We want a benchtop SLS 3D printer for small workshops and design offices that now send their nylon parts out and wait a week for them. It should make parts up to 140 × 140 × 250 mm in nylon powder. Black or dark grey is fine, and layers should be around 0.1 mm, settable in steps of 0.02 mm or finer. A full-height job has to run overnight without anyone topping up powder. The cake takes hours to cool, and I don't want the printer standing idle meanwhile. Parts from the edge of the bed must be as sound as those from the middle.

It goes into ordinary rooms: through an 800 mm doorway, at most 760 wide, 720 deep and 1,200 high, and no more than 160 kg. Customers have a 230 V, 10 A wall socket, a network point and nitrogen on a 6 mm push-in hose. There's no water and no compressed air. It should be ready to print within 90 minutes of switching on. Whatever a user lifts out by hand stays under 25 kg, and its grips under 60 °C. Cleaning between jobs and changing consumables must need no tools. People will walk past it all day, so it has to be laser Class 1 to IEC 60825-1.

We plan on 1,500 a year at a selling price of about €14,000, which means parts and labour near €6,000. Don't sink money into big tools before we know it sells.

## Design

## What the brief asks of the machine

Nylon powder has to lie at about 175 °C, just under its melting point, in nitrogen. That makes this an oven with a laser, and most of the layout follows from keeping heat and powder away from the drives and optics.

- **Bed:** 140 mm parts with about 12 mm of loose powder around them give a 165 × 165 mm bore. The build height is 300 mm: 250 mm of part, and 50 mm for base and cover layers.
- **Powder:** 165 × 165 × 300 mm = 8.2 L a job.
- **Piston load:** 6.6 kg of powder and parts, 65 N. With seal friction I design for 120 N working and 260 N rated.
- **Power:** 230 V × 10 A = 2,300 W at most.

## Four choices that set the layout

| Question | Chosen | Alternative, and why it loses |
|---|---|---|
| Cooling the cake | Build chamber pulls out with its own piston and heaters | A fixed chamber blocks the printer until the cake is cool |
| Laser | 30 W fibre laser, 1070 nm | A glass CO2 tube needs water and a rigid mirror path. It would sinter white powder, which nobody asked for |
| Powder supply | Hopper on the right side, metering drum, two troughs | Feed cylinders either side of the chamber take 3 × 210 = 630 mm. With the 119 mm filter box and two 3 mm skins that is 755 of 760 mm, with no room for a frame, and two more lifts to pay for |
| Recoater drive | Behind the oven wall, its arm through a sealed slot | Inside, motor, greased rail and a 120 °C sensor would sit at 175 °C |

The fibre laser stands low at the rear, and a 3 mm fibre carries its light to the mirrors. The optics have their own shelf above the oven.

## Feeding and spreading without lumps

The straight part of the bin alone holds 190 × 200 × 285 mm = 10.8 L, a third more than the bed's 8.2 L. A 12-flute drum drops about 60 cm³ at a time into the right trough. One layer is 165 × 165 × 0.11 mm = 3 cm³, so a flute covers some 20 layers, or about 11 in a 6.6 kg cake, which takes 14.7 L of loose powder for 8.2 L.

In each trough a cranked paddle lifts a ridge of powder and holds it level, 0.5 mm under the deck's top. The roller spreads it and drops the surplus into the other trough for the return stroke. Travel is ±178 mm, over the trough openings, which run from 142 to 194 mm off centre.

The roller is 21.4 mm in diameter, 0.3 mm above the deck. Its pinion runs under a fixed rack, so it turns against its travel. At 80 mm/s its underside moves forward at 80 × (1 + 10.7/9) = 175 mm/s and lifts the powder instead of pressing it down. Peel shims over both cheeks and the front guide shoe level it.

## Letting hot metal grow

The 8 mm aluminium deck is held at points 424 mm apart. Over 150 K it grows 424 × 23.5e-6 × 150 = 1.5 mm. It is pinned on the right, slides along a slot on the left with 1.75 mm of play each way, and is held down by four 45 N springs on PEEK washers. That leaves 0.25 mm for the welded bay walls' tolerance, so they must be jigged to it, or the slot and the screw holes beside it lengthened. The recoater's drive plate stands 10 mm off it on steatite spacers.

Two slots must pass a moving blade and still hold gas and powder: the recoater's and the piston arm's. Both use the same 423 mm lip of PTFE tape, silicone sponge and wave spring, four in all. The blades are 4 mm thick with wedge-shaped edges, so they part the lips gently.

## A chamber one person can carry

The bore is an aluminium extrusion with 3 mm walls. Screw bosses and seal ribs come with the section. It hangs from its rim on PEEK washers and grows downward over two pins, so little heat reaches the case.

The lift screw is Tr8 × 2: 2 mm / 200 steps = 0.01 mm a step. Its slope is 2 / (π × 7) = 0.09, below the 0.10 to 0.15 friction of oiled brass on steel, so it holds the load without a brake. The stroke is 320 mm; the last 20 mm take the cake 7 mm below the rim before the chamber is drawn out.

Each printer comes with two chambers, of which the model shows one: with a single chamber it would stand idle until the cake is cool. The hot cake would come out uncovered, so a lid waits on the cabinet's top and goes over the rim as soon as that is clear of the door. It is a folded aluminium tray under 15 mm of silicone sponge. Its nylon knob reaches through the sponge and is screwed to the tray, as one glued to the sponge would tear off.

## Light and heat on the bed

Two mirrors steer a beam that is already focused by a 400 mm lens at the fibre's end. This avoids a bought scan head and a flat-field lens, and the price aim decides it: we make the two galvanometers from turned parts, a wound coil and a bought magnet. At ±7° a mirror throws the beam 350 × tan 14° = 87 mm, and 82.5 is needed.

Four 200 W lamps along the sides have a relay channel each, and filaments that are cold over the middle 100 mm, to lift the bed's front and rear edges. A 300 W air heater and 310 W of chamber mats do the rest.

## Making 1,500 a year without big tools

| Pieces | Material | Process, and what it asks |
|---|---|---|
| Frame, bay walls, bulkhead, door panels, bench brackets | DC01 steel, mostly 1.5 to 3 mm | Laser-cut, folded, welded; bend reliefs, slots for cable ties |
| Skins, hopper, chamber shells, cake lid | 5052 aluminium, mostly 1.5 to 3 mm | Laser-cut, folded; large rolled corners on the cabinet |
| Oven liner, bin, troughs, lamp banks | 304 stainless, mostly 1 to 3 mm | Laser-cut, folded; passivated |
| Chamber sleeve, drum, heat sink, gas cooler | 6063 aluminium | Extruded, sawn, machined; constant section |
| Deck, drive plate, lift spine and bracket, optics mounts | 6061 aluminium | Milled from plate; tool radii in pockets |
| Roller; recoater beam; pinion | 303 stainless; 303; brass | Turned and ground; milled; hobbed |
| Door grip, hand pocket; sight window | ABS; polycarbonate | Injection moulded; draft, even walls |
| Insulation | Ceramic fibre board | Routed |
| Seals | Foam, silicone, felt | Mostly die-cut |

Only three small pieces need moulds, and the four extruded parts a die each; what these tools cost is still to be asked. Moulded cabinet panels would need metre-long tools, which the brief rules out.

**Bought:** laser, collimator, panes, touchscreen computer, camera, steppers, rails, bushes, lamps, heaters, filters, blowers, valves, power supply, relays, safety switch, hinges and fasteners.

## Order of assembly

1. Weld the frame; fit chamber guides, power supply, filter box and blower.
2. Build the deck aside with troughs, recoater and drives. Lower it onto the bay walls and fit its sprung screws from below.
3. Add oven, lamps, insulation, sliding lips and glazed oven door.
4. Fit cooler, pipes, filters, optics, laser and electrics.
5. Build the chamber aside and slide it in.
6. Fit bin, door, skins, visor, hopper cover, rear panel and bench brackets; lay the cake lid on top.

## Check against the brief

The changes named below to the lamps, the bed's sensor and the bin aren't in the model that follows yet, and hold up its release.

| Target | Verdict |
|---|---|
| Parts 140 × 140 × 250 mm | Met: 165 × 165 × 300 mm |
| Layer steps of 0.02 mm or finer | Met: 0.01 mm |
| Full-height job overnight | Not shown: 300 / 0.1 = 3,000 layers × 356 mm / 80 mm/s = 3.7 hours for spreading alone; laser and heating time must be added before release |
| Full job without refilling | Missed with a 6.6 kg cake: at least 10.8 L of loose powder for 8.2 L of bed, but powder settles and sintered parts take more of it. At 0.45 kg/L the cake takes 14.7 L, so the bin must grow by 3.9 L / (190 × 200 mm) = 103 mm in height, and then be tested. The lid's stay swings under the cabinet's top and would then stand outside: another stay, and a left wall for the raised cover, are still to be worked out |
| Not idle during cooling | To be tested for how soon the hot cake may be drawn out. From then on, of the two chambers supplied one cools under its lid and 2 - 1 = 1 is free to print |
| Sound parts at the bed's edge | Missed on the estimate of lamp light below; to be tested once that is mended |
| 760 × 720 × 1,200 mm, 800 mm doorway | Met as modelled: 685 × 674 × 1,067 mm, with the bench brackets. The taller bin makes it 1,170 mm high, to be checked again once the bin's test has settled its size |
| 160 kg | Met: 132 kg with one empty chamber, 143 kg with both; a tenth more would still pass |
| 230 V, 10 A | Met: lamps 3.5 + air heater 1.3 + wall mats 1.1 + power supply 1.8 = 7.7 A, at most 1,771 W |
| Nitrogen on 6 mm hose, network; no water or compressed air | Met: 6 mm push-in inlet, RJ45 socket, air-cooled |
| Ready in 90 minutes | To be tested |
| Lifted by hand under 25 kg | Met: chamber 11 + 6.6 = about 18 kg full |
| Grips under 60 °C | To be tested; the handle has PEEK washers and silicone pads, and the cake lid's knob has a 15 mm nylon neck within the sponge |
| No tools for cleaning and consumables | Met for cleaning and filters: turn button and thumb screws. Missed for lamps and sliding seals, if they count as consumables. To the buyer: may a technician change them? |
| Laser Class 1 | To be tested for leakage; opaque door, two-channel switch |
| Parts and labour near €6,000 | Not costed, which holds up release too, and it must cover both chambers. Folded sheet, own galvanometers, no flat-field lens and one lip design for four places serve it |

**Weak spots I accept, save where a change is named:**
- Lamps stand only at the sides, and one infrared sensor reads the middle of the bed. I estimate direct lamp light to vary 1.44 : 1 over the bed before reflections. So lamps must stand at the front and rear too, within the same 800 W, and the sensor must also read the edges; room for them is still to be worked out.
- The beam's path to a corner is 18 mm longer than to the middle, so the spot grows there, against the brief's wish for sound edges. By how much is to be worked out before release, and the focus moved or the beam slimmed to suit.
- The troughs have no level sensors, so a long job rests on the drum's count. If a test finds that they run dry or spill, each needs one.
- The recoater's drive is reached with a side skin off, and the paddles' drives stand deep in the chamber's bay.
- With the door open, I estimate that about 250 N at the top starts to tip the printer. One person can pull that hard, so it needs a fixed bench (to the buyer: will customers have one?), to which two steel brackets at the rear bolt it with M8 bolts, packed with washers once it stands level. They are sized for twice that pull at the taller bin's 1,170 mm, with a full chamber half out, which adds 18 kg × 9.81 × 0.2 m = 35 N m. One bracket alone, 0.40 m from the feet it tips over, then holds (500 × 1.17 - 250 × 1.067 + 35) / 0.40 = 880 N. That puts 880 × 18 / (70 × 4² / 6) = 85 MPa on its 70 × 4 mm section, and DC01 yields at 140 MPa or more. Its screws and the 2 mm frame behind them have yet to be checked for the same load.

design.py (build123d, millimetres) builds the pieces and their assembly, and ends with product, the parts list, where each made piece names the folder of its shop programs. Its other words: bodies: what moves as one, the first standing still; joins: how the copies of a body hold; joints: a tree, each at 0 in the pose drawn; flexible: thin and springy; stops: copies that meet at the end of a range; couples: gears, screws, belts and cables; followers: pushed along until they touch; cables: drawn only; order: each copy with the way it comes from, and how far; show: about six seconds of the product at work; bends: pressed aside as the other moves; yearly: how many are made in a year; spec: the ratings, loads, sizes and flows of such a product; drives: what moves each axis; tools: tool points with their payload; unit: two parts of one bought reducer or screw; harnesses: wires and cables with their ends, holds and runs, cut to length. Part 1 of 9:

FILE: design.py
"""Benchtop laser sintering printer: 30 W fibre laser, 165 x 165 x 300 build space."""

from collections import namedtuple
from math import acos, atan2, cos, degrees, pi, radians, sin, tan

from build123d import *


# Cabinet, door, hopper and services are measured from the floor under the middle of the door's face.
HALF, BOTTOM, TOP, DEPTH, CORNER = 290, 18, 1018, 645, 46
SKIN, FRAME_T, PANEL_T, BASE_T = 3, 2, 1.5, 3
INNER = HALF - SKIN
GAP = 0.5  # seam between panels
BODY_Y, SEAM_Z = 49, 743
RAKE = tan(radians(30))  # visor, door edge and hand pocket share this slope

# Welded frame
FRONT_Y, BULKHEAD_Y, REAR_Y = 52, 490, 638
FRONT_BACK, BULKHEAD_BACK, REAR_BACK = FRONT_Y + FRAME_T, BULKHEAD_Y + FRAME_T, REAR_Y + FRAME_T
REAR_FACE = REAR_BACK + PANEL_T
FLOOR_Z, BULKHEAD_TOP = BOTTOM + SKIN + BASE_T, 880
BAY_HALF, BAY_X, BAY_Z = 200, (-238, 128), (45, 762)
SHELF_Z, SHELF_LEFT = 800, -262
FOOT_X, FOOT_H, FOOT_RAIL_W, FOOT_RAIL_H, FOOT_HOLE = (-227, 227), 14, 30, 22, 11
FEET = [(x, y) for x in FOOT_X for y in (80, 590)]
BENCH_X, BENCH_W, BENCH_T, BENCH_Z, BENCH_REACH = (-175, 175), 70, 4, (3, 46), 32  # brackets at the rear; washers fill the gap to the bench

# Visor
VISOR_D, VISOR_LIP, VISOR_TOE = 127.5, 809, 113
FASCIA_Z, FASCIA_T, TAPE_T = 816, 3, 0.5  # the fascia's thickness counts its tape
SCREEN_W, SCREEN_H, SCREEN_Z = 217, 136, 915
COMPUTER_Y, SCREEN_PORTS = 35, {"network": (-48, 12, 7), "usb": (-20, 12.5, 5), "camera": (8, 12.5, 5), "power": (45, 7.2, 7.2)}
CARD_Y, CARD_Z, CARD_L, CARD_W = 66, 888, 68, 6
COMPUTER_S, SIDE_PORT_Y, SIDE_PORTS = (130, 80), 26, {"reader": (14, 5, 12.5), "sounder": (-24, 4.7, 6)}
READER_DEEP, READER_W, READER_H, READER_PITCH, SOUNDER_D, SOUNDER_H = 70, 16, 78, 90, 30, 10
POCKET_Y, POCKET_Z, POCKET_DEEP, POCKET_FOOT, POCKET_WALL = (64, 119), (596, 757), 24, 551, 2.5

# Front door
DOOR_D, DOOR_TOP, DOOR_LAND, DOOR_FACE_Y = 42, 789, 16, 0.5
GRIP_FOOT, GRIP_TOP, GRIP_X, GRIP_WALL = 599, 771, 270, 3
GRIP_NOTCH = [(177, DOOR_TOP), (190, 760), (GRIP_X, 760, 10), (GRIP_X, 626), (INNER - 0.2, GRIP_FOOT)]
DOOR_AXIS, DOOR_HINGE_Z = (-HALF, 46), (137, 665)
DOOR_HINGE_X, DOOR_HINGE_PITCH, DOOR_LEAF_T, MORTISE_W, MORTISE_H = 14, 72, 3, 17, 46
DOUBLER_X, DOUBLER_L, DOUBLER_T, DOUBLER_EAR = (7, 27), 112, 4, 28  # from the door's axis
DOOR_PAN_X, DOOR_PAN_Z, DOOR_PAN_Y = (-232, 122), (52, 755), 10
STIFFENER_X, STIFFENER_Z, STIFFENER_ARM_X = 250, (60, 228, 396, 564, 654, 750), 215  # the line of screws stands inboard of the hollow grip
STIFFENER_WEB, STIFFENER_TOE = 12, -8  # from the line of screws
STILE_X, STILE_Z = -254, (45, 401, 765)
STILE_SCREWS = [(STILE_X, 64), (DOOR_HINGE_X - HALF, 124)]  # place and pitch of the two pairs round each hinge
TRIM_LEFT, TRIM_RIGHT, TRIM_TOP = -248, 154, 778
CABLE_POCKET_X, CABLE_POCKET_Z = (158, 235), (60, 264)
STRIKE_AT, STRIKE_W, STRIKE_H = (199, 527), 33, 106
INTERLOCK_AT = (199, 396)

# Service hatch and the small butt hinges
HATCH_Y, HATCH_Z, HATCH_R = (134, 560), (81, 365), 15
PULL_Y, PULL_Z, KEEPER_Y = 170, (168, 258), 189
PULL_UNDER = 12  # the cup reaches this far under the hatch's edge
HATCH_HINGE_Z = (130, 316)
HINGE_L, LEAF_W, LEAF_T, KNUCKLE_R, LEAF_HOLE, LEAF_PITCH = 50, 15, 1.5, 3, 10.5, 30

# Hopper
HOPPER_X, HOPPER_Y, HOPPER_T = (170, 392), (128, 441), 2.5
KNEE_Z, TIP_Z, APRON_Z = 717, 555, 513
LID_Z, LID_TOP, LID_R = 1038, 1067, 14
LID_HINGE_Y = (185, 384)
FINGER_Y, FINGER_Z, FINGER_DEEP = (235, 339), 1008, 17.5
SIGHT_AT, SIGHT_W, SIGHT_H, PANE_W, PANE_H = (341, 898), 51, 194, 26, 170
TAPER = atan2(KNEE_Z - TIP_Z, HOPPER_X[1] - HALF - HOPPER_T)
LUG_Y, LUG_Z, LUG_UP, LUG_T = (141, 428), (742, 1015), 30, 5
BIN_X, BIN_Y, BIN_TOP, BIN_T, BIN_END_T = (190, 380), (135, 335), 1003, 1.5, 3
ROTOR_AT, ROTOR_R, BOWL_R, FLUTES, ROTOR_HEX = (235, 608), 64, 66, 12, 10
SPOUT_X, SPOUT_Z, LIP_Z, HOOD_Z = 145, (578, 606), 620, 657
SPOUT_BAND, SPOUT_FLANGE_T = 7, 2
ROTOR_CAP_T, FEEDER_SEAL_D, FEEDER_SEAL_T = 3, 22, 4  # a cap shuts each end of the rotor, and holds a felt ring
ROTOR_END, ROTOR_ROOT = ROTOR_CAP_T + GAP, 47.5
LEVEL_AT, HOPPER_LAMP_AT, PROBE_D, PROBE_L = [(300, 770), (300, 960)], (SIGHT_AT[0], 985), 12, 45
LID_AXIS, LID_OPEN = (HOPPER_X[0] + HOPPER_T - KNUCKLE_R, LID_Z), 110
LID_STAY_Y, LID_STAY_R, LID_STAY_HOOK, LID_STAY_T = 416, (66, 86), 96, 5
LID_SHIFT = 9  # off its hinges, the lid moves this far forward, where the stay's hook passes the rim

# Enclosure, recoater, chamber and optics are measured from the middle of the bed, at the deck's top.
BED = Vector(-55, 235, 565)
BORE, BORE_R, BUILD_H = 165, 12, 300
STROKE = BUILD_H + 20  # the finished cake is lowered under the chamber's rim
DECK_T, DECK_HALF = 8, 220
HINGE_ROOM = Vector(DOUBLER_X[1] + 2 - HALF, FRONT_BACK + FRAME_T + DOUBLER_EAR + 3) - BED  # corner of the notch that passes the upper hinge's bracket
DOCK_PAD, DOCK_LEAD, DECK_SPACER_T = 2.2, 2, 3  # sealing pad, lead-in of its bore, and insulating washers under the deck
# The deck is pinned to the right bay wall and grows along a slot in the left one, 1.5 at 150 K. It slides on PEEK washers, held down by springs
DECK_SPAN, DECK_FEET_Y, DECK_PIN_D, DECK_PIN_L, DECK_PIN_PLAY, DECK_FLOAT = 424, (-110, 105), 6, 16, 0.1, 1.75
DECK_WASHER_D, DECK_SPRING_D, DECK_SPRING_WIRE, DECK_SPRING_L, DECK_SPRING_FREE, PLAIN_WASHER_T = 15, 9, 1.2, 14, 21, 1
DECK_SLEEVE_L = 2 * DECK_SPACER_T + FRAME_T + DECK_SPRING_L
INLET_STRIP_Z, INLET_FLAP_T = 58, 1
OVEN_HALF, OVEN_FRONT, OVEN_REAR, OVEN_H, LINER_T, LAGGING = 195, -177, 140, 205, 1, 20
OVEN_FACE, HINGE_REBATE = OVEN_FRONT - FRAME_T, HINGE_ROOM.X + OVEN_HALF + LINER_T + LAGGING
MOUTH_HALF, MOUTH_Z, MOUTH_R = 146, (28, 149), 18
OVEN_FRONT_SCREWS = [(52, 179), (122, 172), *[(163, z) for z in (179, 159, 131, 76, 20)]]
FLAP_HALF, FLAP_RAIL_Z, FLAP_DEEP, FLAP_HINGE_X, FLAP_AXIS_Z, LATCH_Z = 155, (9, 23), 16, 86, 7.2, 165
GLASS_Z, GLASS_T, FLAP_SEAL_T = (13, 155), 4, 3
GLAZING_T, GLAZING_FREE, GLAZING_BAR_T = 1, 1.2, 2  # the pane stands in a silicone channel, which set screws squeeze through a bar
GLASS_BACK, FLAP_FACE = OVEN_FACE - FLAP_SEAL_T, OVEN_FACE - FLAP_DEEP
GLAZING_Y, GLAZING_FLOOR = (GLASS_BACK - GLASS_T - GLAZING_T, GLASS_BACK + GLAZING_T), GLASS_Z[0] - GLAZING_FREE
KNOB_AT, BUFFERS, BUFFER_H = (70, 138), [(-135, -35), (135, -35)], 30
BANK_HALF, LAMP_L, LAMP_EAR, LAMPS = 123, 260, 13, [(131, 124), (152, 76)]
MASK_AT, MASK_W, MASK_LEAN, MASK_HOLES = (137, 67.5), 58, 52, (36, 212)
BANK_STUDS = [(158, y, OVEN_H + LINER_T) for y in (-90, 0, 90)]
BANK_VENTS = [(163, 94), (131, 110), (131, 94), (136, 76)]
TROUGH_X, TROUGH_Z, TROUGH_R, TROUGH_HALF, TROUGH_END = 165, -18, 29, 100, 12
TROUGH_LIP, TROUGH_BEVEL, TROUGH_BEVEL_L, TROUGH_SCREW_PITCH = 23, 7, 197, 22  # the deck's edge follows the paddle's tip
PADDLE_W, PADDLE_DROP, FLIP = 22, 0.5, (-135, 120)  # at the end of its swing the paddle lies level, this far under the deck's top
TROUGH_GASKET_W, TROUGH_GASKET_T, TROUGH_GAP = 5, 1.5, 1.2  # the troughs' walls end this far under the deck
SHAFT_D, JOURNAL_D, BUSH_D, DOWEL_D = 8, 7.95, 12, 5
BUSH_PRESS = 0.04  # s7 in a reamed hole; the bushes run hot, and also get retaining compound for 230 C
PIN_PRESS = 0.02  # the holes of pins that run hot are reamed this much under size
FLAT_AT, FLAT_L, SHAFT_CHAMFER = 3.5, 12, 0.5  # set screws bear on these flats
SENSOR_D, SENSOR_L, SENSOR_GAP = 8, 30, 0.8  # home and limit sensors

# Recoater's end cap
NOSE_Y, NOSE_T, NOSE_Z, NOSE_SEAT, NOSE_BORE, NOSE_PITCH = -138, 10, (3, 41), 6.5, 6.5, 12
NOSE_FOOT, NOSE_TOP = 30, 22  # its foot is wider than its top, but clears the oven's walls

# Recoater drive
ROLLER_D, ROLLER_Z, CHEEK_Y, CHEEK_T = 21.4, 11, 98, 8  # ground from bar 22; it runs 0.3 over the deck
ROLLER_SHIM_T, CHEEK_PITCH, SHOE_PITCH = 1, 16, 12  # peel shims under the beam level it, and set each end of the roller
ROLLER_BODY, ROLLER_ENDS = 2 * CHEEK_Y - 4.6, (-CHEEK_Y - CHEEK_T, OVEN_REAR - 2)
REACH, PARK = 178, -110  # travel to each side of the bed, and where it stands
BEAM_W, BEAM_Z = 28, (30, 38)
NECK_Y, NECK_T = (140, 154), 4  # the beam is a thin blade where it passes between the lips of the oven's slot
BEAM_KEY, KEY_PLAY = 3, 0.12  # the saddle stands in a groove, which takes the moment of a knock on the beam
FENCE_W, FENCE_H, FENCE_L, FENCE_PITCH = 5, 6, 2 * OVEN_HALF - 4, 240
FENCE_Y = CHEEK_Y + CHEEK_T + 1 + FENCE_W / 2
MODULE, PINION_TEETH, BACKLASH = 1, 18, 0.2
PINION_FACE, PINION_L, PINION_HUB, PINION_SCREW = 8, 18, 15, 13
RACK_S, RACK_L, RACK_GAPS, RACK_LINE = 10, 2 * OVEN_HALF - 4, 121, ROLLER_Z + MODULE * PINION_TEETH / 2
GUIDE_Y, GUIDE_W, GUIDE_Z, POST_X, POST_H, ROD_PLAY = -125, 8, (4, 19), 190.5, 26, 0.2  # the front guide is a flat bar on edge; it sags 0.02
SHOE_PAD_D, SHOE_PAD_T, SHOE_PAD_STEM, SHOE_PLAY = 8, 2, 3.5, 0.25
DRIVE_Y, DRIVE_HALF, END_PLATE_T = (162, 170), 213, 4
BREAK_L, BREAK_D, DRIVE_PINS, DRIVE_PIN_D, DRIVE_PIN_L, DRIVE_PIN_FLOAT = 10, 8, (-120, 120), 4, 30, 2  # ceramic spacers part the drive plate from the hot deck; two pins in slots set its height
DECK_REAR = DRIVE_Y[0] - BREAK_L
RAIL_Z, LEAD_Y, HOME_Z = 60, 210, 92
RAIL_L, RAIL_PITCH, RAIL_HOLES, BLOCK_H, BLOCK_PITCH = 420, 40, 11, 16, 25  # miniature rail 15
RAIL_W, BLOCK_W, BLOCK_L, DATUM_PINS = 15, 32, 58.8, (-140, 140)  # each rail is pushed against two pins
MOTOR_S, MOTOR_PITCH, MOTOR_PILOT = 42.3, 31, 22  # NEMA 17
SCREW_MOTOR_L, GEARED_MOTOR_L, RECOATER_SCREW_L, LIFT_SCREW_L = 48, 78, 440, 420
STAND_H, STAND_HALF, STAND_T, STAND_FEET = 36, 25, 3, [(u, v) for u in (-13, 13) for v in (-40, 40)]
NUT_PITCH, NUT_FLANGE = 16, 3.5
WALL_SPACERS = [(side * x, z) for side in (-1, 1) for x, z in ((105, 100), (50, 190))]
HEATER_Z, CUTOUT_AT, CUTOUT_PITCH, LEAD_BUSHES, LEAD_BUSH_D = 155, (52, 145), 24, [(-90, 188), (90, 188)], 14
HEATER_TERMINALS, NOZZLE_D, NOZZLE_WAY, NOZZLE_GRIP = 26, 30, 38, 1.5
CIRCULATOR_AT, CIRCULATOR_FEET, SCROLL_D, SCROLL_W = (-155, 178), [(-45, 20), (45, 20), (0, -48)], 80, 30  # it drives 300 L/min of the oven's own gas through the air heater
CIRCULATOR_MOTOR_D, CIRCULATOR_MOTOR_Y = 42, (228, 248)
DUCT_Y, DUCT_X, DUCT_SEAT, DUCT_SOCKET_D = 200, (-110, -32), 10, 30  # the duct between them, from mouth to mouth of their sockets
BAFFLE_W, BAFFLE_H, BAFFLE_GAP = 44, 52, 17
BANK_BLOCKS, BANK_PIVOT = [(-72, 118), (72, 118)], 95  # a bank is disconnected inside the oven, rolled about this line, and drawn out through the mouth
POLE_PITCH, BANK_BLOCK_H, BANK_EARTH_AT = 12, 18, (146, 100)
BANK_BLOCK_SCREWS = [(u, z) for x, z in BANK_BLOCKS for u in (x - POLE_PITCH, x + POLE_PITCH)]
WALL_EARTH_AT, LINER_EARTH_AT, DECK_EARTH_Y = (-220, 110), (-208, 66), 58  # all three are reached with the left skin off

# Sliding seals of the oven's and the sleeve's slot. From the seam outward: PTFE facing, sponge, carrier, wave spring, rib
LIP_T, LIP_FACING_T, LIP_W, LIP_FREE, LIP_CARRIER_T = 8, 0.5, 8, 9, 1.5
LIP_SPRING_H, LIP_SPRING_FREE, LIP_SPRING_W, LIP_SPRING_T, LIP_WAVES, LIP_WAVE_L = 3, 7, 6, 0.2, 8, 52
LIP_ROOM = LIP_FACING_T + LIP_W + LIP_CARRIER_T + LIP_SPRING_H
BLADE_L, BLADE_TIP = 10, 0.8  # both edges of what parts the lips are polished wedges

# Build chamber
CASE_HALF, CASE_REAR, CASE_R, CASE_T, CASE_LAGGING = 105, 205, 15, 1.5, 10
CASE_FOOT, CASE_TOP, CASE_PLATE = -498, -20, 6
CASE_FLOOR, CASE_ROOF = CASE_FOOT + CASE_PLATE, CASE_TOP - CASE_PLATE
CASE_SEAM = [(23, CASE_FOOT), (23, -393), (141, 0)]
SEAM_SCREWS_Z, SEAM_EDGE = (-455, -375, -255, -135), 12
STRAP_LAP, STRAP_REACH = 10, 22  # a strap behind each seam
HANDLE_HALF, HANDLE_FRONT, HANDLE_Z, HANDLE_W, HANDLE_T, PAD_Y = 137.5, -135, -149, 32, 3, -23
HANDLE_STAY_PITCH, HANDLE_SCREW_PITCH = 166, 18
PEEK_WASHER_D, PEEK_WASHER_T = 9, 3  # they keep the rim's heat from the case, and the case's from the handle
RIM_HALF, RIM_T, RIM_SCREWS, RIM_SEAL_HALF = 103, 4, (194, 140), 92.5
SLEEVE_TOP, SLEEVE_FOOT = CASE_TOP + PEEK_WASHER_T, CASE_FLOOR + 4  # the sleeve hangs from the rim, and grows downward over two pins
RIM_TOP = SLEEVE_TOP + RIM_T
CAKE_LID_S, CAKE_LID_H, CAKE_LID_PAD, CAKE_LID_AT = 2 * (RIM_HALF + 1 + CASE_T), 10.5, 15, (-60, 400)  # it waits on the cabinet's top
CAKE_KNOB_D, CAKE_KNOB_NECK, CAKE_KNOB_H = 28, 12, CAKE_LID_PAD + 22
SKIDS, SKID_D, SKID_H = [(-88, 188), (88, 188)], 12, 8.5  # under the deck they keep a half-drawn chamber from tipping
CASE_VENTS, VENT_SLOT, VENT_PITCH = (-415, -95), (45, 5), (50, 9)
SOCKET_AT, SOCKET_W, SOCKET_H = (-45, -416), 42, 96
SOCKET_WAYS = {"signals": (-22, 23), "mains": (22, 12)}  # height and thread of the two connectors
SLEEVE_T, SLEEVE_BOSS, SLOT_W, SLOT_END = 3, 84, 5, -420
SLEEVE_PINS, SLEEVE_PIN_D = [(-SLEEVE_BOSS, SLEEVE_BOSS), (SLEEVE_BOSS, SLEEVE_BOSS)], 4
SLEEVE_OUT = BORE / 2 + SLEEVE_T
SUNK = 60  # how far the piston stands below the deck
HEAD_T, PISTON_SEAL_T, PISTON_BASE_T, ARM_T, ARM_Z = 12, 5, 3, 4, (-90, -40)
PISTON_SPACER_D = 8  # the head is screwed down on four spacers, not on the felt
ARM_BLADE_Y, SLEEVE_EARTH_AT = (81, 97), (50, -455)
LIFT_Y, SPINE_Y, SPINE_HALF, LIFT_MOTOR_Z = 130, (172, 180), 35, -440
LIFT_RAIL_Z = CASE_ROOF - 1 - RAIL_L / 2
SLOT_SEAL_Z, LIP_PIN_D, LIP_PIN_L = (SLOT_END - 20, SLEEVE_TOP), 4, 10  # the lips stand on two pins, and slide out upward once the rim is off
LIP_L, LIP_PINS = SLOT_SEAL_Z[1] - SLOT_SEAL_Z[0], [(x, SLOT_SEAL_Z[0] - LIP_PIN_D / 2) for x in (-9, 9)]
RIB_X, RIB_H, STRIP_T, STRIP_EDGE, STRIP_STEPS = (LIP_ROOM, LIP_ROOM + 8), LIP_T, 2, 5, [k * 97 for k in range(-2, 3)]
CHAMBER_SEAL_T, OVERTRAVEL = 4, 1
GUIDE_L, GLIDE_X, GLIDE_T, SHIM_T = 390, (89, 103), 1.5, 2  # the shims are peeled until the rim stands 2.8 under the deck's pad
WALL_MAT_W, WALL_MAT_H, WALL_MAT_Z, WALL_MAT_TAIL, PISTON_MAT_S, MAT_T = 138, 300, -190, 20, 100, 1.5
REAR_MAT_X, REAR_MAT_W = 47, 44
LIMIT_Z = (ARM_Z[0] - STROKE, ARM_Z[1])  # the lift bracket's edge reaches a sensor at each end
DETENT_Y, DETENT_SEAT, DETENT_TOP, DETENT_PRELOAD = 188, 3.3, 60, 0.2
RAMP_D, RAMP_DEEP, RAMP_ANGLE = 6, 1.5, 12  # a groove leads the ball under the base
BAY_FAN_AT = (BED.X, BED.Z + CASE_VENTS[0])  # blows through the lift's compartment, and on up past the recoater's drive
PLUNGER_D, PLUNGER_L, PLUNGER_BALL, PLUNGER_STROKE = 8, 16, 4.5, 1.5

# Cassette and optics
CASSETTE_HALF, CASSETTE_Y, CASSETTE_Z = 60, (-140, 60), (196, 203)
BEAM_HOLE, SENSOR_Y, CAMERA_Y, THUMB_Y, TRAY_AXIS_Y, TRAY_DROP = 86, -70, -114, -152, 86, 25
TRAY_W, TRAY_T = 140, 3
LASER_PANE, CAMERA_PANE = (95, 95), (59, 41)
OPTICS_Z, OPTICS_HALF, OPTICS_Y = (235, 243), 115, (-165, 200)
COLLAR_T, GASKET_T, SQUEEZE, WINDOW_D, WINDOW_T = 6, 3, 1, 94, 3
COLLAR_Z = (OVEN_H + LINER_T, OPTICS_Z[0] - GASKET_T + SQUEEZE)
PURGE_AT, GAUGE_AT = (-21, -90), (19, SENSOR_Y)
GAS_WAY_S, GAS_WAYS = 6, [PURGE_AT, (12, -80)]  # nitrogen cools the camera's lens, and then sinks slowly past the infrared sensor
SENSOR_TILT, WEDGE_D, WEDGE_BORE, WEDGE_H = 18, 16, 13, 5  # the infrared sensor looks at the middle of the bed
LENS_L, SHROUD_D, SHROUD_BORE = 32, 18, 15
HOOD_HALF, HOOD_Y, HOOD_TOP = 95, (-56, 140), 428
HOOD_BACK = HOOD_Y[1] + 2
SCAN_Z, MIRROR_GAP, GALVO_D, GALVO_REACH, COLLIMATOR_D, FIBRE_D = 350, 20, 24, 16, 12, 3
GALVO_X, COLUMN_Y, COLUMN_T, COLLIMATOR_Y = (-MIRROR_GAP - 18, 18), 52, 15, 16
COLUMN_TOP = SCAN_Z - 16
HOOD_WAYS = {"fibre": (-MIRROR_GAP, SCAN_Z), "mirrors": (50, SCAN_Z + 45)}

# Moving-magnet galvanometers, each along its own z from the middle of its mirror: 0.013 N m/A, 0.8 ohm
MIRROR_W, MIRROR_L, MIRROR_T, MIRROR_SWING = 12, 20, 1.2, 7
SLIT_W, SLIT_DEEP, SLIP, GLUE_PLAY = 1.25, 3, 0.03, 0.1
BEARING_BORE, BEARING_D, BEARING_W, BALL_D, BEARING_LIP = 4, 9, 4, 1.4, 7.8  # ball bearing 684; a lip touches its outer ring only
HOUSING_Z, BEARINGS_Z, BEARING_SEAT, WAVE_H = (GALVO_REACH, 56), (17.5, 54), BEARING_D + 0.02, 0.6
STATOR_D, WINDING_BORE, WINDING_Z, WINDING_EYE, WINDING_END = 16, 10.6, (22, 53), 8, 6
ARBOR_D, MAGNET_D, MAGNET_Z = 5, 10, (26.5, 48.5)
BELL_Z, BELL_BORE, BELL_FLOOR = (BEARINGS_Z[1], 65), 6.5, 60
VANE_Z, VANE_D, VANE_HUB, VANE_FLAT, VANE_NOTCH = (61, 62), 15, 7, 1.5, 4.6
ARBOR_Z = (MIRROR_L / 2 - SLIT_DEEP, VANE_Z[1])
VANE_STOP_AT, VANE_STOP_D, VANE_STOP_Z = (6.25, 0), 2, (56.5, 62.5)
COIL_LEADS, COIL_WAY_D, COIL_BUSH_BORE = Vector(-6.25, 0, 50.3), 2.2, 1.8  # where the leads leave the coil, and their way through the bell
DETECTOR_D, DETECTOR_HOLES = 26, [(0, -10), (0, 10)]
DETECTOR_NETS = "COIL1 COIL2 +5V GND CELL_A CELL_B".split()

# Gas circuit and electrics
FILTER_X, FILTER_Y, FILTER_Z = (147, 266), (196, 520), (110, 330)
HEPA_Y, CARBON_Y = (280, 350), (350, 390)
FILTER_POSTS = [(y, z) for y in (HEPA_Y[0] - 7.5, CARBON_Y[1] + 5) for z in (150, 290)]
POST_SLEEVE_D, POST_SLEEVE_L = 16, 100  # sponge on the front posts takes up the cassettes' tolerance, and pushes them against the rear posts
FILTER_SEAL_W = 30  # a band of sponge grips both cassettes where they meet
PIPE_D, PIPE_WALL, PIPE_BEND, FLANGE_T, FLANGE_PITCH = 25, 1.5, 38, 3, 48
PORT_X, PORT_Y, PORT_Z, SUCTION_X, DUCT_Z = 162, 95, 700, 240, 220
PORT_D, PORT_L = 60, PORT_X - BED.X - OVEN_HALF - LINER_T
BLOWER_X, RETURN_Y, BLOWER_TOP, HEATER_END = 206, 550, 310, 473
JOINT_T, GLAND_T, GLAND_PLAY, PIPE_FLOAT = 1.5, 7.5, 2.5, 2  # gaskets and glands as squeezed; one end of each hot pipe floats in a gland
ORIFICE_D, ORIFICE_T = 5, 1  # holds the filters' loop to 20 L/min, and the blower's outlet at the relief valve's 5 mbar
COOLER_Z, COOLER_S, COOLER_BORE, PIPE_LAGGING, PIPE_LAGGING_Z = (300, 550), (48, 70), 32, 6, (566, 660)
SUCTION_PATH = [(PORT_X + JOINT_T, PORT_Y, PORT_Z), (SUCTION_X, PORT_Y, PORT_Z), (SUCTION_X, PORT_Y, COOLER_Z[1] + PIPE_FLOAT)]
FILTER_PATH = [(SUCTION_X, PORT_Y, COOLER_Z[0] - JOINT_T), (SUCTION_X, PORT_Y, DUCT_Z), (SUCTION_X, FILTER_Y[0] - JOINT_T, DUCT_Z)]
RETURN_PATH = [(BLOWER_X, RETURN_Y, BLOWER_TOP + JOINT_T),
               *[(x, y, BED.Z + HEATER_Z) for x, y in ((BLOWER_X, RETURN_Y), (BED.X, RETURN_Y), (BED.X, HEATER_END + ORIFICE_T + PIPE_FLOAT))]]
FILTER_GAP, TAPPING_D, TAPPING_L, RELIEF_Z = GASKET_T - SQUEEZE, 10, 24, 420
RELIEF_PORT, GAS_TUBE, EXHAUST_TUBE, TUBE_SEAT, UNION_L = (24, 15), 6, 8, 15, 30  # the port's reach and height
UNIONS = {GAS_TUBE: (14, 17), EXHAUST_TUBE: (16, 19)}  # thread and hexagon of each tube's bulkhead union
EXHAUST_AT, REGULATOR_AT = (BLOWER_X + TAPPING_L + RELIEF_PORT[1], RELIEF_Z), (-228, 250)
VALVE_L, VALVE_PITCH, VALVE_PORT_Z = 44, 44, 13  # valve and regulator share one body
POST_D, POST_L = 10, FILTER_X[1] + FILTER_GAP - FILTER_X[0] - PANEL_T
SINK_AT, SINK_W, SINK_H, SINK_Y, SINK_BASE = (-30, 150), 290, 190, 572, 8
LASER_BODY, LASER_FEET, LASER_PORT_Z, LASER_PORTS = (212, 170, 50), (240, 150), 28, {"interlock": 50, "control": 10, "fibre": -40}
FANS, VENT_AT = [(-95, 150), (35, 150), (150, 920)], (-60, 920)
SUPPLY_AT, SUPPLY_SIZE, SUPPLY_POLES = (-190, 593), (215, 115, 30), [(99, 26.25 - 9.5 * k, 17) for k in range(9)]  # L, N, earth, 3 x 0 V, 3 x 24 V
RELAYS, RELAY_POLE, ZONE_POLE, ZONE_PITCH = [(60, z) for z in (290, 345, 400)], (24.3, 12.7, 15), (15, 0, 29), 7.5
DIN_AT, DIN_L = (-150, 335), 170  # rail 35 x 7.5 to EN 60715; on it: place, width, height, depth of the shoulders, depth
DIN_UNITS = {"left stop": (-67.5, 8, 44, 22, 32), "neutral": (-47.5, 32, 48, 37, 47), "earth": (-15.5, 32, 48, 37, 47),
             "contactor": (23, 45, 58, 57, 78), "fuse": (54.5, 18, 58, 44, 66), "right stop": (67.5, 8, 44, 22, 32)}
EARTH_STUDS = {"inlet": (-215, 110), "supply": (-245, 265), "oven": (-15, 455), "chamber": (-150, 262), "panel": (-240, 735), "bond": (-205, 425)}
EARTH_TAB_AT, EARTH_TAB_REACH, EARTH_TAB_H = (-160, 735), 6, 11
ENCLOSURE_EARTH_AT, STUD_FLANGE_T = (-245, 582), 2  # on the bulkhead's front
CORD_D, CORD_CLAMP_AT, CORD_CLAMP_EAR, CORD_CLAMP_T, EDGE_GUARD_Z = 6.5, (100, 280), 11, 1.5, (70, 340)  # the chamber's mains cord
VALVE_AT, INLET_AT, BREAKER_AT, GAS_AT, USB_AT, NETWORK_AT = (-228, 360), (-215, 130), (-215, 205), (-215, 810), (-215, 855), (-215, 900)
INLET_S, BREAKER_S, NETWORK_S, USB_S = (32, 24), (32, 20), (17, 15), (14, 13)
SOCKET_FIELDS = [(INLET_AT[1] - 20, BREAKER_AT[1] + 20), (GAS_AT[1] - 20, NETWORK_AT[1] + 20)]
MAIN_BOARD_AT, MAIN_BOARD, GALVO_BOARD_AT, GALVO_BOARD, BOARD_T, BOARD_EDGE = (80, 585), (200, 140), (122, 300), (90, 130), 1.6, 5
CABLE_WAYS = {"flippers": (-55, 490), "chamber": (70, 455), "oven": (10, 692), "hopper": (150, 692), "heaters": (-125, 760), "data": (-185, 855), "top": (60, 855), "laser": (135, 855), "fibre": (-75, 855)}
SMALL_WAYS = {"mats": (-90, 262), "interlock": (185, 415), "gas": (-228, 855), "fan": (45, 246)}
WAY_D, SMALL_WAY_D, MAT_WAY_D, MAT_WAY_PISTON, MAT_WAY_SLEEVE = 30, 16, 10, (-40, -40), (-40, -465)
STANDOFF_H, BOARD_R, RING_T, LOCK_WASHER_T, COIL_LEVEL = 10, 3, 0.8, 0.5, 28

# Micro-Fit sockets of the boards: place and turn on the board, and the net on each pin
Socket = namedtuple("Socket", "at angle nets")
MAIN_SOCKETS = {name: Socket(at, angle, nets.split()) for name, (at, angle, nets) in {
    "supply": ((-90, -20), 90, "COIL GND GND SAFE VIN VIN"),
    "flippers": ((-65, 58), 0, "LEFT_B2 LEFT_A2 GND +24S +24S GND RIGHT_B2 RIGHT_A2 LEFT_B1 LEFT_A1 - LEFT_HOME RIGHT_HOME - RIGHT_B1 RIGHT_A1"),
    "chamber": ((0, 58), 0, "LIFT_B2 LIFT_A2 NTC_PISTON NTC_LEFT BOTTOM +24S MAT LIFT_B1 LIFT_A1 NTC_FRONT NTC_RIGHT TOP GND +24H"),
    "lower": ((62, 58), 0, "+24F +24F +24F +24S +24S +24S +24S - ZONE4 BLOWER FANS FANS ZONE1 RELAY2 RELAY3 DOOR ZONE2 ZONE3"),
    "oven": ((-65, -58), 0, "SAFE NTC_AIR +24T +24S RECOATER_HOME RECOATER_A1 RECOATER_B1 DOOR GND CIRCULATOR - GND RECOATER_A2 RECOATER_B2"),
    "top": ((-8, -58), 0, "+24T CANH +24T CANH +24F +24F GND CANL GND CANL VALVE FANS"),
    "hopper": ((62, -58), 0, "FEEDER_HOME EMPTY FULL FEEDER_A1 FEEDER_B1 GND GND LAMP +24S +24S +24S FEEDER_A2 FEEDER_B2 GND - +24S"),
}.items()}
GALVO_SOCKETS = {name: Socket(at, angle, nets.split()) for name, (at, angle, nets) in {
    "link": ((-25, 54), 0, "CANH +24T CANL GND"),
    "laser": ((22, 54), 0, "POWER FIRE ARM GND GND ALARM"),
    "mirrors": ((-37, 6), 90, "Y_CELL_A +5V Y_COIL1 X_CELL_A +5V X_COIL1 Y_CELL_B GND Y_COIL2 X_CELL_B GND X_COIL2"),
    "sensors": ((-20, -54), 0, "BED +5V PRESSURE +5V GND - GND -"),
}.items()}

X, Y, Z = Vector(1, 0, 0), Vector(0, 1, 0), Vector(0, 0, 1)
ORIGIN = Vector(0, 0, 0)
CUT, KEEP = Mode.SUBTRACT, Mode.INTERSECT
ALL = (-1200, 1200)  # right through
SIDES = {"left": -1, "right": 1}


# ---------------------------------------------------------------- features

def about(middle, width):
    return middle - width / 2, middle + width / 2


def mid(span):
    return sum(span) / 2


def grown(span, by):
    return span[0] - by, span[1] + by


def corners(at, width, height):
    return [(u, v) for u in about(at[0], width) for v in about(at[1], height)]


def place(at, z=Z, x=None):
    """A piece's place: its origin, and where its own z and x point."""
    return Location(Plane(at, x_dir=x, z_dir=z))


def outline(points):
    """A polygon; a third number rounds that corner."""
    with BuildSketch(mode=Mode.PRIVATE) as sketch:
        Polygon(*[p[:2] for p in points], align=None)
        for u, v, radius in (p for p in points if len(p) == 3):
            fillet(sketch.vertices().sort_by_distance((u, v, 0))[0], radius)
    return sketch.sketch


def oblong(across, up, radius=0):
    points = [(across[0], up[0]), (across[1], up[0]), (across[1], up[1]), (across[0], up[1])]
    return outline([(*p, radius) for p in points] if radius else points)


def square(side, radius=0):
    return oblong(about(0, side), about(0, side), radius)


def disc(at, diameter):
    with BuildSketch(mode=Mode.PRIVATE) as sketch:
        with Locations(at):
            Circle(diameter / 2)
    return sketch.sketch


def hexagon(across_flats):
    with BuildSketch(mode=Mode.PRIVATE) as sketch:
        RegularPolygon(across_flats / 2, 6, major_radius=False)
    return sketch.sketch


def folded(path, thickness):
    """The section of a bent sheet that lies to the left of its path; a third number is a bend's inner radius, else one thickness."""
    points = [Vector(*p[:2]) for p in path]
    ways = [(b - a).normalized() for a, b in zip(points, points[1:])]
    near, far = [], []
    for point, given, before, after in zip(points, path, [ways[0], *ways], [*ways, ways[-1]]):
        other = point + Z.cross(before + after) * (thickness / (1 + before.dot(after)))
        radius, turn = given[2] if len(given) == 3 else thickness, before.cross(after).Z
        bent = abs(turn) > 1e-6
        near.append((point.X, point.Y, radius + thickness * (turn > 0))[:2 + bent])
        far.append((other.X, other.Y, radius + thickness * (turn < 0))[:2 + bent])
    return outline(near + far[::-1])


def prism(axis, sketch, span, mode=Mode.ADD):
    """Extrudes a sketch over a span of x (drawn in y, z), of y (in x, z) or of z (in x, y)."""
    plane, way = {"x": (Plane.YZ, X), "y": (Plane.XZ, Y), "z": (Plane.XY, Z)}[axis]
    extrude(Pos(way * min(span)) * (plane * sketch), max(span) - min(span), dir=way, mode=mode)


def block(x, y, z, mode=Mode.ADD):
    prism("z", oblong(x, y), z, mode)


def rod(axis, at, diameter, span, mode=Mode.ADD):
    prism(axis, disc(at, diameter), span, mode)


def bore(axis, at, diameter, span=ALL):
    rod(axis, at, diameter, span, CUT)


def flange(start, end, out, up, thickness, height):
    """Folds a plate's edge up between two points of its outer corner, with a relief at each end."""
    start, run = Vector(start), Vector(end) - Vector(start)
    way = run.normalized()
    plane = Plane(start, x_dir=out, z_dir=out.cross(up))
    relief = plane * oblong((-2.5 * thickness, thickness), (0, thickness))
    extrude(Pos(-way * thickness) * relief, run.length + 2 * thickness, dir=way, mode=CUT)
    extrude(plane * folded([(-3 * thickness, 0), (0, 0), (0, height)], thickness), run.length, dir=way)


def pan(where, width, height, depth, thickness):
    """A sheet with four sides folded up, its floor's underside on the place given."""
    with BuildPart(mode=Mode.PRIVATE) as tray:
        for axis, across, along in (("y", width, height), ("x", height, width)):
            prism(axis, folded([(-across / 2, depth), (-across / 2, 0), (across / 2, 0), (across / 2, depth)], thickness), about(0, along - 4 * thickness))
            for side in about(0, across - thickness):
                prism(axis, oblong(about(side, thickness), (3 * thickness, depth)), about(0, along - 2 * thickness - 0.4))
    add(where * tray.part)


def pipe(points):
    with BuildLine(mode=Mode.PRIVATE) as path:
        FilletPolyline(*points, radius=PIPE_BEND)
    with BuildSketch(Plane(points[0], z_dir=Vector(points[1]) - Vector(points[0])), mode=Mode.PRIVATE) as section:
        Circle(PIPE_D / 2)
        Circle(PIPE_D / 2 - PIPE_WALL, mode=CUT)
    sweep(section.sketch, path.wire())


def vents(spots, rows, span=ALL):
    """Fields of air slots, two abreast, through a sheet that stands across y."""
    with BuildSketch(mode=Mode.PRIVATE) as slots:
        with Locations(*spots):
            with GridLocations(*VENT_PITCH, 2, rows):
                SlotOverall(*VENT_SLOT)
    prism("y", slots.sketch, span, CUT)


def body_section(inset):
    """The cabinet seen from the front, smaller all round by inset."""
    return oblong((inset - HALF, HALF - inset), (BOTTOM + inset, TOP - inset), CORNER - inset)


def raked(y0, y1, low, high, radius=0):
    """A parallelogram on the cabinet's side that falls toward the rear; low and high hold at y0."""
    fall = (y1 - y0) * RAKE
    points = [(y0, low), (y1, low - fall), (y1, high - fall), (y0, high)]
    return outline([(*p, radius) for p in points] if radius else points)


# ---------------------------------------------------------------- fastenings

Screw = namedtuple("Screw", "standard d length")
Row = namedtuple("Row", "kind points out")
SCREWS = {
    "Skin screw": Screw("ISO10642", 4, 8),
    "Hinge screw": Screw("ISO10642", 4, 12),
    "Hopper screw": Screw("ISO10642", 3, 8),
    "Apron screw": Screw("ISO10642", 3, 10),
    "Plate screw": Screw("ISO10642", 4, 16),
    "Piston screw": Screw("ISO10642", 4, 20),
    "Long plate screw": Screw("ISO10642", 4, 25),
    "Panel screw": Screw("ISO7380", 4, 8),
    "Long panel screw": Screw("ISO7380", 4, 10),
    "Short panel screw": Screw("ISO7380", 4, 5),
    "Small screw": Screw("ISO7380", 3, 6),
    "Cap screw M2x16": Screw("ISO4762", 2, 16),
    "Cap screw M3x8": Screw("ISO4762", 3, 8),
    "Cap screw M3x12": Screw("ISO4762", 3, 12),
    "Cap screw M3x20": Screw("ISO4762", 3, 20),
    "Cap screw M3x25": Screw("ISO4762", 3, 25),
    "Cap screw M4x8": Screw("ISO4762", 4, 8),
    "Cap screw M4x12": Screw("ISO4762", 4, 12),
    "Cap screw M4x16": Screw("ISO4762", 4, 16),
    "Cap screw M4x30": Screw("ISO4762", 4, 30),
    "Set screw": Screw("ISO4026", 4, 4),
    "Long set screw": Screw("ISO4026", 4, 6),
}
CLEARANCE, PITCH, SUNK_HEAD = {2: 2.4, 3: 3.4, 4: 4.5}, {2: 0.4, 3: 0.5, 4: 0.7}, {3: 6.72, 4: 8.96}
STUD_D, STUD_L, LONG_STUD_L = 3, 6, 8
CLINCH_NUTS = {"Clinch nut M3": (3, 4.2, 6.3, 1.5), "Clinch nut": (4, 5.4, 7.9, 2)}  # thread, hole, body and height


def row(kind, out, points, origin=ORIGIN):
    """Screws of one kind: the points under their heads, and the way that they come out."""
    return Row(kind, [Vector(p) + origin for p in points], out)


def on(where, points):
    return [(where * Pos(p)).position for p in points]


def leaf_holes(hinges, side, depth):
    """The holes of the moving (-1) or fixed (1) leaves, depth behind their seats."""
    return [p for hinge in hinges for p in on(hinge, [(-KNUCKLE_R - depth, side * LEAF_HOLE, z) for z in about(0, LEAF_PITCH)])]


def drill(kind, out, points, how):
    """Holes for screws: "clear" (countersunk where the screw is) or "tap"."""
    screw = SCREWS[kind]
    seats = [place(p, out) for p in points]
    with Locations(*seats):
        Cylinder((screw.d if how == "tap" else CLEARANCE[screw.d]) / 2, screw.length + (3 if how == "tap" else 2), align=(Align.CENTER, Align.CENTER, Align.MAX), mode=CUT)
        if how == "clear" and screw.standard == "ISO10642":
            head = SUNK_HEAD[screw.d] / 2
            Cone(1, head, head - 1, align=(Align.CENTER, Align.CENTER, Align.MAX), mode=CUT)


def clear(*names, origin=ORIGIN):
    for name in names:
        drill(ROWS[name].kind, ROWS[name].out, [p - origin for p in ROWS[name].points], "clear")


def tap(*names, origin=ORIGIN):
    for name in names:
        drill(ROWS[name].kind, ROWS[name].out, [p - origin for p in ROWS[name].points], "tap")


def seam_y(z):
    (knee_y, knee_z), (top_y, top_z) = CASE_SEAM[1:]
    return knee_y + max(0, z - knee_z) * (top_y - knee_y) / (top_z - knee_z)


# Places of the units that carry fastenings
AT_BED = Pos(BED)
CARRIAGE, PISTON = BED + X * PARK, BED - Z * SUNK
SLOPE_UP, SLOPE_OUT = Vector(cos(TAPER), 0, sin(TAPER)), Vector(sin(TAPER), 0, -cos(TAPER))
HATCH_HINGES = [place((INNER + KNUCKLE_R, HATCH_Y[1], z), Z, X) for z in HATCH_HINGE_Z]
LID_HINGES = [place((LID_AXIS[0], y, LID_Z), -Y, -X) for y in LID_HINGE_Y]

FLAP_HINGES = [place(BED + (x, FLAP_FACE - LEAF_T - KNUCKLE_R, FLAP_AXIS_Z), X, -Y) for x in (-FLAP_HINGE_X, FLAP_HINGE_X)]
TRAY_HINGES = [place(BED + (0, TRAY_AXIS_Y, CASSETTE_Z[0] - KNUCKLE_R), X, -Z)]
HINGES = HATCH_HINGES + LID_HINGES + FLAP_HINGES + TRAY_HINGES
TROUGHS = {name: BED + (side * TROUGH_X, 0, TROUGH_Z) for name, side in SIDES.items()}
BANKS = {name: place(BED, Z, X * side) for name, side in SIDES.items()}
FEEDER = Vector(ROTOR_AT[0], mid(BIN_Y), ROTOR_AT[1])
BIN_HALF = (BIN_Y[1] - BIN_Y[0]) / 2
STANDS = {**{name: place(at + Y * DRIVE_Y[1], Y, X) for name, at in TROUGHS.items()}, "feeder": place(FEEDER + Y * (BIN_HALF + BIN_END_T), Y, X)}
COUPLING_Z, COUPLING_D, COUPLING_L, COUPLING_SCREWS = 2.5, 19, 25, (5, 20)
OLDHAM_HUB_L, OLDHAM_TENON, OLDHAM_GAP = 9.5, (4, 2.2), 0.1
SLOT_LIPS = [place(BED + (0, SLEEVE_OUT + LIP_T / 2, mid(SLOT_SEAL_Z)), Z * side, X * side) for side in SIDES.values()]
BEAM_LIPS = [place(BED + (0, OVEN_REAR + FRAME_T + LIP_T / 2, mid(BEAM_Z)), -X * side, Z * side) for side in SIDES.values()]
STRIP_SCREWS = [(mid(RIB_X), LIP_T / 2 + STRIP_T, z) for z in STRIP_STEPS]
LIP_STOPS = {name: place(BEAM_LIPS[0].position + X * side * LIP_L / 2, X * side, Z) for name, side in SIDES.items()}
DECK_FEET = [BED + (x, y, -DECK_T) for x in about(0, DECK_SPAN) for y in DECK_FEET_Y]
DECK_PINS = [BED + (x, 0, -DECK_T) for x in about(0, DECK_SPAN)]
CIRCULATOR = BED + (CIRCULATOR_AT[0], 0, CIRCULATOR_AT[1])
CORD_CLAMP = place((BED.X + BAY_HALF, *CORD_CLAMP_AT), -X, Y - Z / 2)
SADDLE_Y = (DRIVE_Y[1] + BLOCK_H, DRIVE_Y[1] + BLOCK_H + 8)
BRACKET_Y = (SPINE_Y[0] - BLOCK_H - 8, SPINE_Y[0] - BLOCK_H)
RAIL_STEPS = [(k - (RAIL_HOLES - 1) / 2) * RAIL_PITCH for k in range(RAIL_HOLES)]
RAIL_SEAT = 5.5
TROUGH_TOP, TROUGH_SCREW_Y = -DECK_T - TROUGH_Z, TROUGH_HALF + TROUGH_END / 2
CHEEKS = about(0, 2 * CHEEK_Y + CHEEK_T)
GUIDES = [place((BED.X, 255, FLOOR_Z + SHIM_T), Z, X * side) for side in SIDES.values()]
GUIDE_HOLES = [(70, y, FRAME_T) for y in (-170, 0, 170)]
SINK_SPACERS = corners(SINK_AT, SINK_W - 16, SINK_H - 30)
MAIN_BOARD_HOLES = [(x, z) for x in (*about(MAIN_BOARD_AT[0], MAIN_BOARD[0] - 2 * BOARD_EDGE), *about(MAIN_BOARD_AT[0], 64)) for z in about(MAIN_BOARD_AT[1], MAIN_BOARD[1] - 2 * BOARD_EDGE)]
GALVO_BOARD_HOLES = corners(GALVO_BOARD_AT, GALVO_BOARD[0] - 2 * BOARD_EDGE, GALVO_BOARD[1] - 2 * BOARD_EDGE)
GALVOS = {"x": place(BED + (-MIRROR_GAP, 0, SCAN_Z), Z, X + Y), "y": place(BED + Z * SCAN_Z, Y, X + Z)}
GALVO_SCREWS = [(*at, BELL_Z[1] + BOARD_T) for at in DETECTOR_HOLES]
SENSOR_SEAT = AT_BED * Pos(0, -OPTICS_Z[1] * tan(radians(SENSOR_TILT)), OPTICS_Z[1]) * Rot(SENSOR_TILT, 0, 0)
PIPE_JOINTS = {  # the face that each flange is screwed to, and what lies between
    "gas port": (place((PORT_X, PORT_Y, PORT_Z), X, Y), JOINT_T),
    "filter inlet": (place((SUCTION_X, FILTER_Y[0], DUCT_Z), -Y, Z), JOINT_T),
    "blower outlet": (place((BLOWER_X, RETURN_Y, BLOWER_TOP), Z, X), JOINT_T),
    "cooler outlet": (place((SUCTION_X, PORT_Y, COOLER_Z[0]), -Z, Y), JOINT_T),
    "cooler inlet": (place((SUCTION_X, PORT_Y, COOLER_Z[1]), Z, Y), GLAND_T),
    "heater inlet": (place((BED.X, HEATER_END, BED.Z + HEATER_Z), Y, Z), ORIFICE_T + GLAND_T),
}
SOFFIT = Plane((240, 22, VISOR_LIP - 22 * RAKE), x_dir=X, z_dir=(0, RAKE, 1))
SOUNDER = Location(SOFFIT.offset(FRAME_T))
HANDLE_STAYS = corners((0, HANDLE_Z), HANDLE_STAY_PITCH, HANDLE_SCREW_PITCH)
SET_L = SCREWS["Set screw"].length
FLAG_L, FLAG_SWING = SCREWS["Cap screw M4x8"].length, 12.4  # the head of each coupling's second screw is its home flag
MOTOR_FLATS = {name: FLAT_AT if name == "feeder" else 2 for name in STANDS}
FLIPPER_ENDS = (-TROUGH_HALF - TROUGH_END - 3, DRIVE_Y[1] + COUPLING_Z + 8.5)
FEEDER_ENDS = (-BIN_HALF - 5, BIN_HALF + BIN_END_T + COUPLING_Z + 9)
FEEDER_FLAT, ROLLER_FLAT = (FEEDER_ENDS[1] - 9, FEEDER_ENDS[1]), about(ROLLER_ENDS[1] - PINION_SCREW, 10)
RECOATER_DATUMS = [(x, RAIL_Z - (RAIL_W + DOWEL_D) / 2) for x in DATUM_PINS]
SADDLE_DATUMS = [(x, RAIL_Z + (BLOCK_W + DOWEL_D) / 2) for x in about(0, 20)]  # the saddle hangs on its block's ground side
LIFT_DATUMS = [(-(RAIL_W + DOWEL_D) / 2, LIFT_RAIL_Z + z) for z in DATUM_PINS]
LIFT_STOPS = [(12, z) for z in grown((mid(ARM_Z) - STROKE, mid(ARM_Z)), (BLOCK_L + DOWEL_D) / 2 + OVERTRAVEL)]
DETENT = BED + (0, DETENT_Y, CASE_FOOT + DETENT_SEAT / 2 - PLUNGER_BALL / 2 / sin(radians(45)))  # the ball's centre, in its cone

ROWS = {
    # skins and trims
    "right skin": row("Skin screw", X, [(HALF, y, z) for y, z in [(70, 374), (128, 376), (346, 376), (564, 376), (137, 70), (346, 70), (555, 70), (152, 495), (425, 495)]]),
    "left skin": row("Skin screw", -X, [(-HALF, y, z) for y in (137, 346, 615) for z in (76, 376, 728)] + [(-HALF, 70, 374)]),
    "top left": row("Skin screw", -X, [(-HALF, y, z) for y in (346, 615) for z in (762, 956)]),
    "top": row("Cap screw M4x12", Z, [(x, 150, TOP) for x in (-70, 30)]),
    "rear panel": row("Panel screw", Y, [(x, REAR_FACE, z) for x in (-275, 275) for z in (90, 375, 660, 945)]),
    "rear panel ends": row("Panel screw", Y, [(x, REAR_FACE, z) for x in (-100, 100) for z in (36, 1001)]),
    "bench brackets": row("Long panel screw", Y, [(x, REAR_FACE + BENCH_T, 36) for at in BENCH_X for x in about(at, 40)]),
    "cake lid": row("Panel screw", -Z, [(*CAKE_LID_AT, TOP + CAKE_LID_H - CASE_T)]),
    "left trim": row("Panel screw", -Y, [(-276, FRONT_Y - PANEL_T, z) for z in (230, 420, 760)]),
    "right trim": row("Panel screw", -Y, [(274, FRONT_Y - PANEL_T, z) for z in (90, 526, 760)]),
    "right trim inner": row("Panel screw", -Y, [(189, FRONT_Y - PANEL_T, z) for z in (300, 760)]),
    # front door
    "door liner": row("Panel screw", Y, [*[(STIFFENER_X, DOOR_D, z) for z in STIFFENER_Z], (STIFFENER_ARM_X, DOOR_D, STIFFENER_Z[-1])]),
    "door stile": row("Panel screw", Y, [(STILE_X, DOOR_D, z) for z in STILE_Z] + [(x, DOOR_D, z) for at in DOOR_HINGE_Z for x, pitch in STILE_SCREWS for z in about(at, pitch)]),
    "door grip": row("Small screw", X, [(GRIP_X + GRIP_WALL, 26, z) for z in (635, 738)]),
    "hinge to door": row("Hinge screw", Y, [(DOOR_HINGE_X - HALF, DOOR_D + DOOR_LEAF_T, z) for at in DOOR_HINGE_Z for z in about(at, DOOR_HINGE_PITCH)]),
    "hinge to frame": row("Hinge screw", -Y, [(DOOR_HINGE_X - HALF, FRONT_Y - DOOR_LEAF_T, z) for at in DOOR_HINGE_Z for z in about(at, DOOR_HINGE_PITCH)]),
    "magnet": row("Hopper screw", Y, [(STRIKE_AT[0], DOOR_D + 3, z) for z in about(STRIKE_AT[1], 76)]),
    "tongue": row("Small screw", Y, [(x, DOOR_D + 2, INTERLOCK_AT[1]) for x in about(INTERLOCK_AT[0], 28)]),
    "interlock": row("Hopper screw", -Y, [(x, FRONT_Y, INTERLOCK_AT[1] - 18) for x in about(INTERLOCK_AT[0], 20)]),
    "hatch latch": row("Hopper screw", X, [(INNER, HATCH_Y[0] + 14, z) for z in grown(PULL_Z, 12)]),
    "card reader": row("Hopper screw", X, [(INNER, CARD_Y + 2, z) for z in about(CARD_Z, READER_PITCH)]),
    # hopper
    "apron": row("Apron screw", X, [(HALF + HOPPER_T, y, 532) for y in (149, 420)]),
    "hopper side": row("Hopper screw", X, [(HOPPER_X[1], y, z) for y in LUG_Y for z in LUG_Z]),
    "hopper slope": row("Hopper screw", SLOPE_OUT, [(HALF + HOPPER_T, y, TIP_Z) for y in LUG_Y], SLOPE_UP * LUG_UP),
    "hopper rim": row("Small screw", Z, [(BIN_X[0] - 8, y, BIN_TOP + HOPPER_T) for y in (148, 235, 322)]),
    "bin": row("Panel screw", X, [(BIN_X[0] + BIN_T, y, z) for y, z in corners((mid(BIN_Y), 827), 160, 26)]),
    # frame fittings
    "shelf front": row("Panel screw", Y, [(x, FRONT_BACK + BASE_T, SHELF_Z + 18) for x in (-235, 100, 165)]),
    "shelf rear": row("Panel screw", -Y, [(x, BULKHEAD_Y - BASE_T, SHELF_Z + 18) for x in (-235, -35, 165)]),
    "roof front": row("Panel screw", -Y, [(x, FRONT_Y, TOP - 17) for x in (-65, 25)]),
    "roof rear": row("Hopper screw", Y, [(x, REAR_BACK, TOP - 17) for x in (-65, 25)]),
    "guides": row("Panel screw", Z, [p for guide in GUIDES for p in on(guide, GUIDE_HOLES)]),
    "chamber stop": row("Panel screw", Z, [(x, BED.Y + CASE_REAR + 9, FLOOR_Z + BASE_T) for x in about(BED.X, 88)]),
    "detent": row("Panel screw", Z, [(x, DETENT.Y, FLOOR_Z + BASE_T) for x in about(BED.X, 88)]),
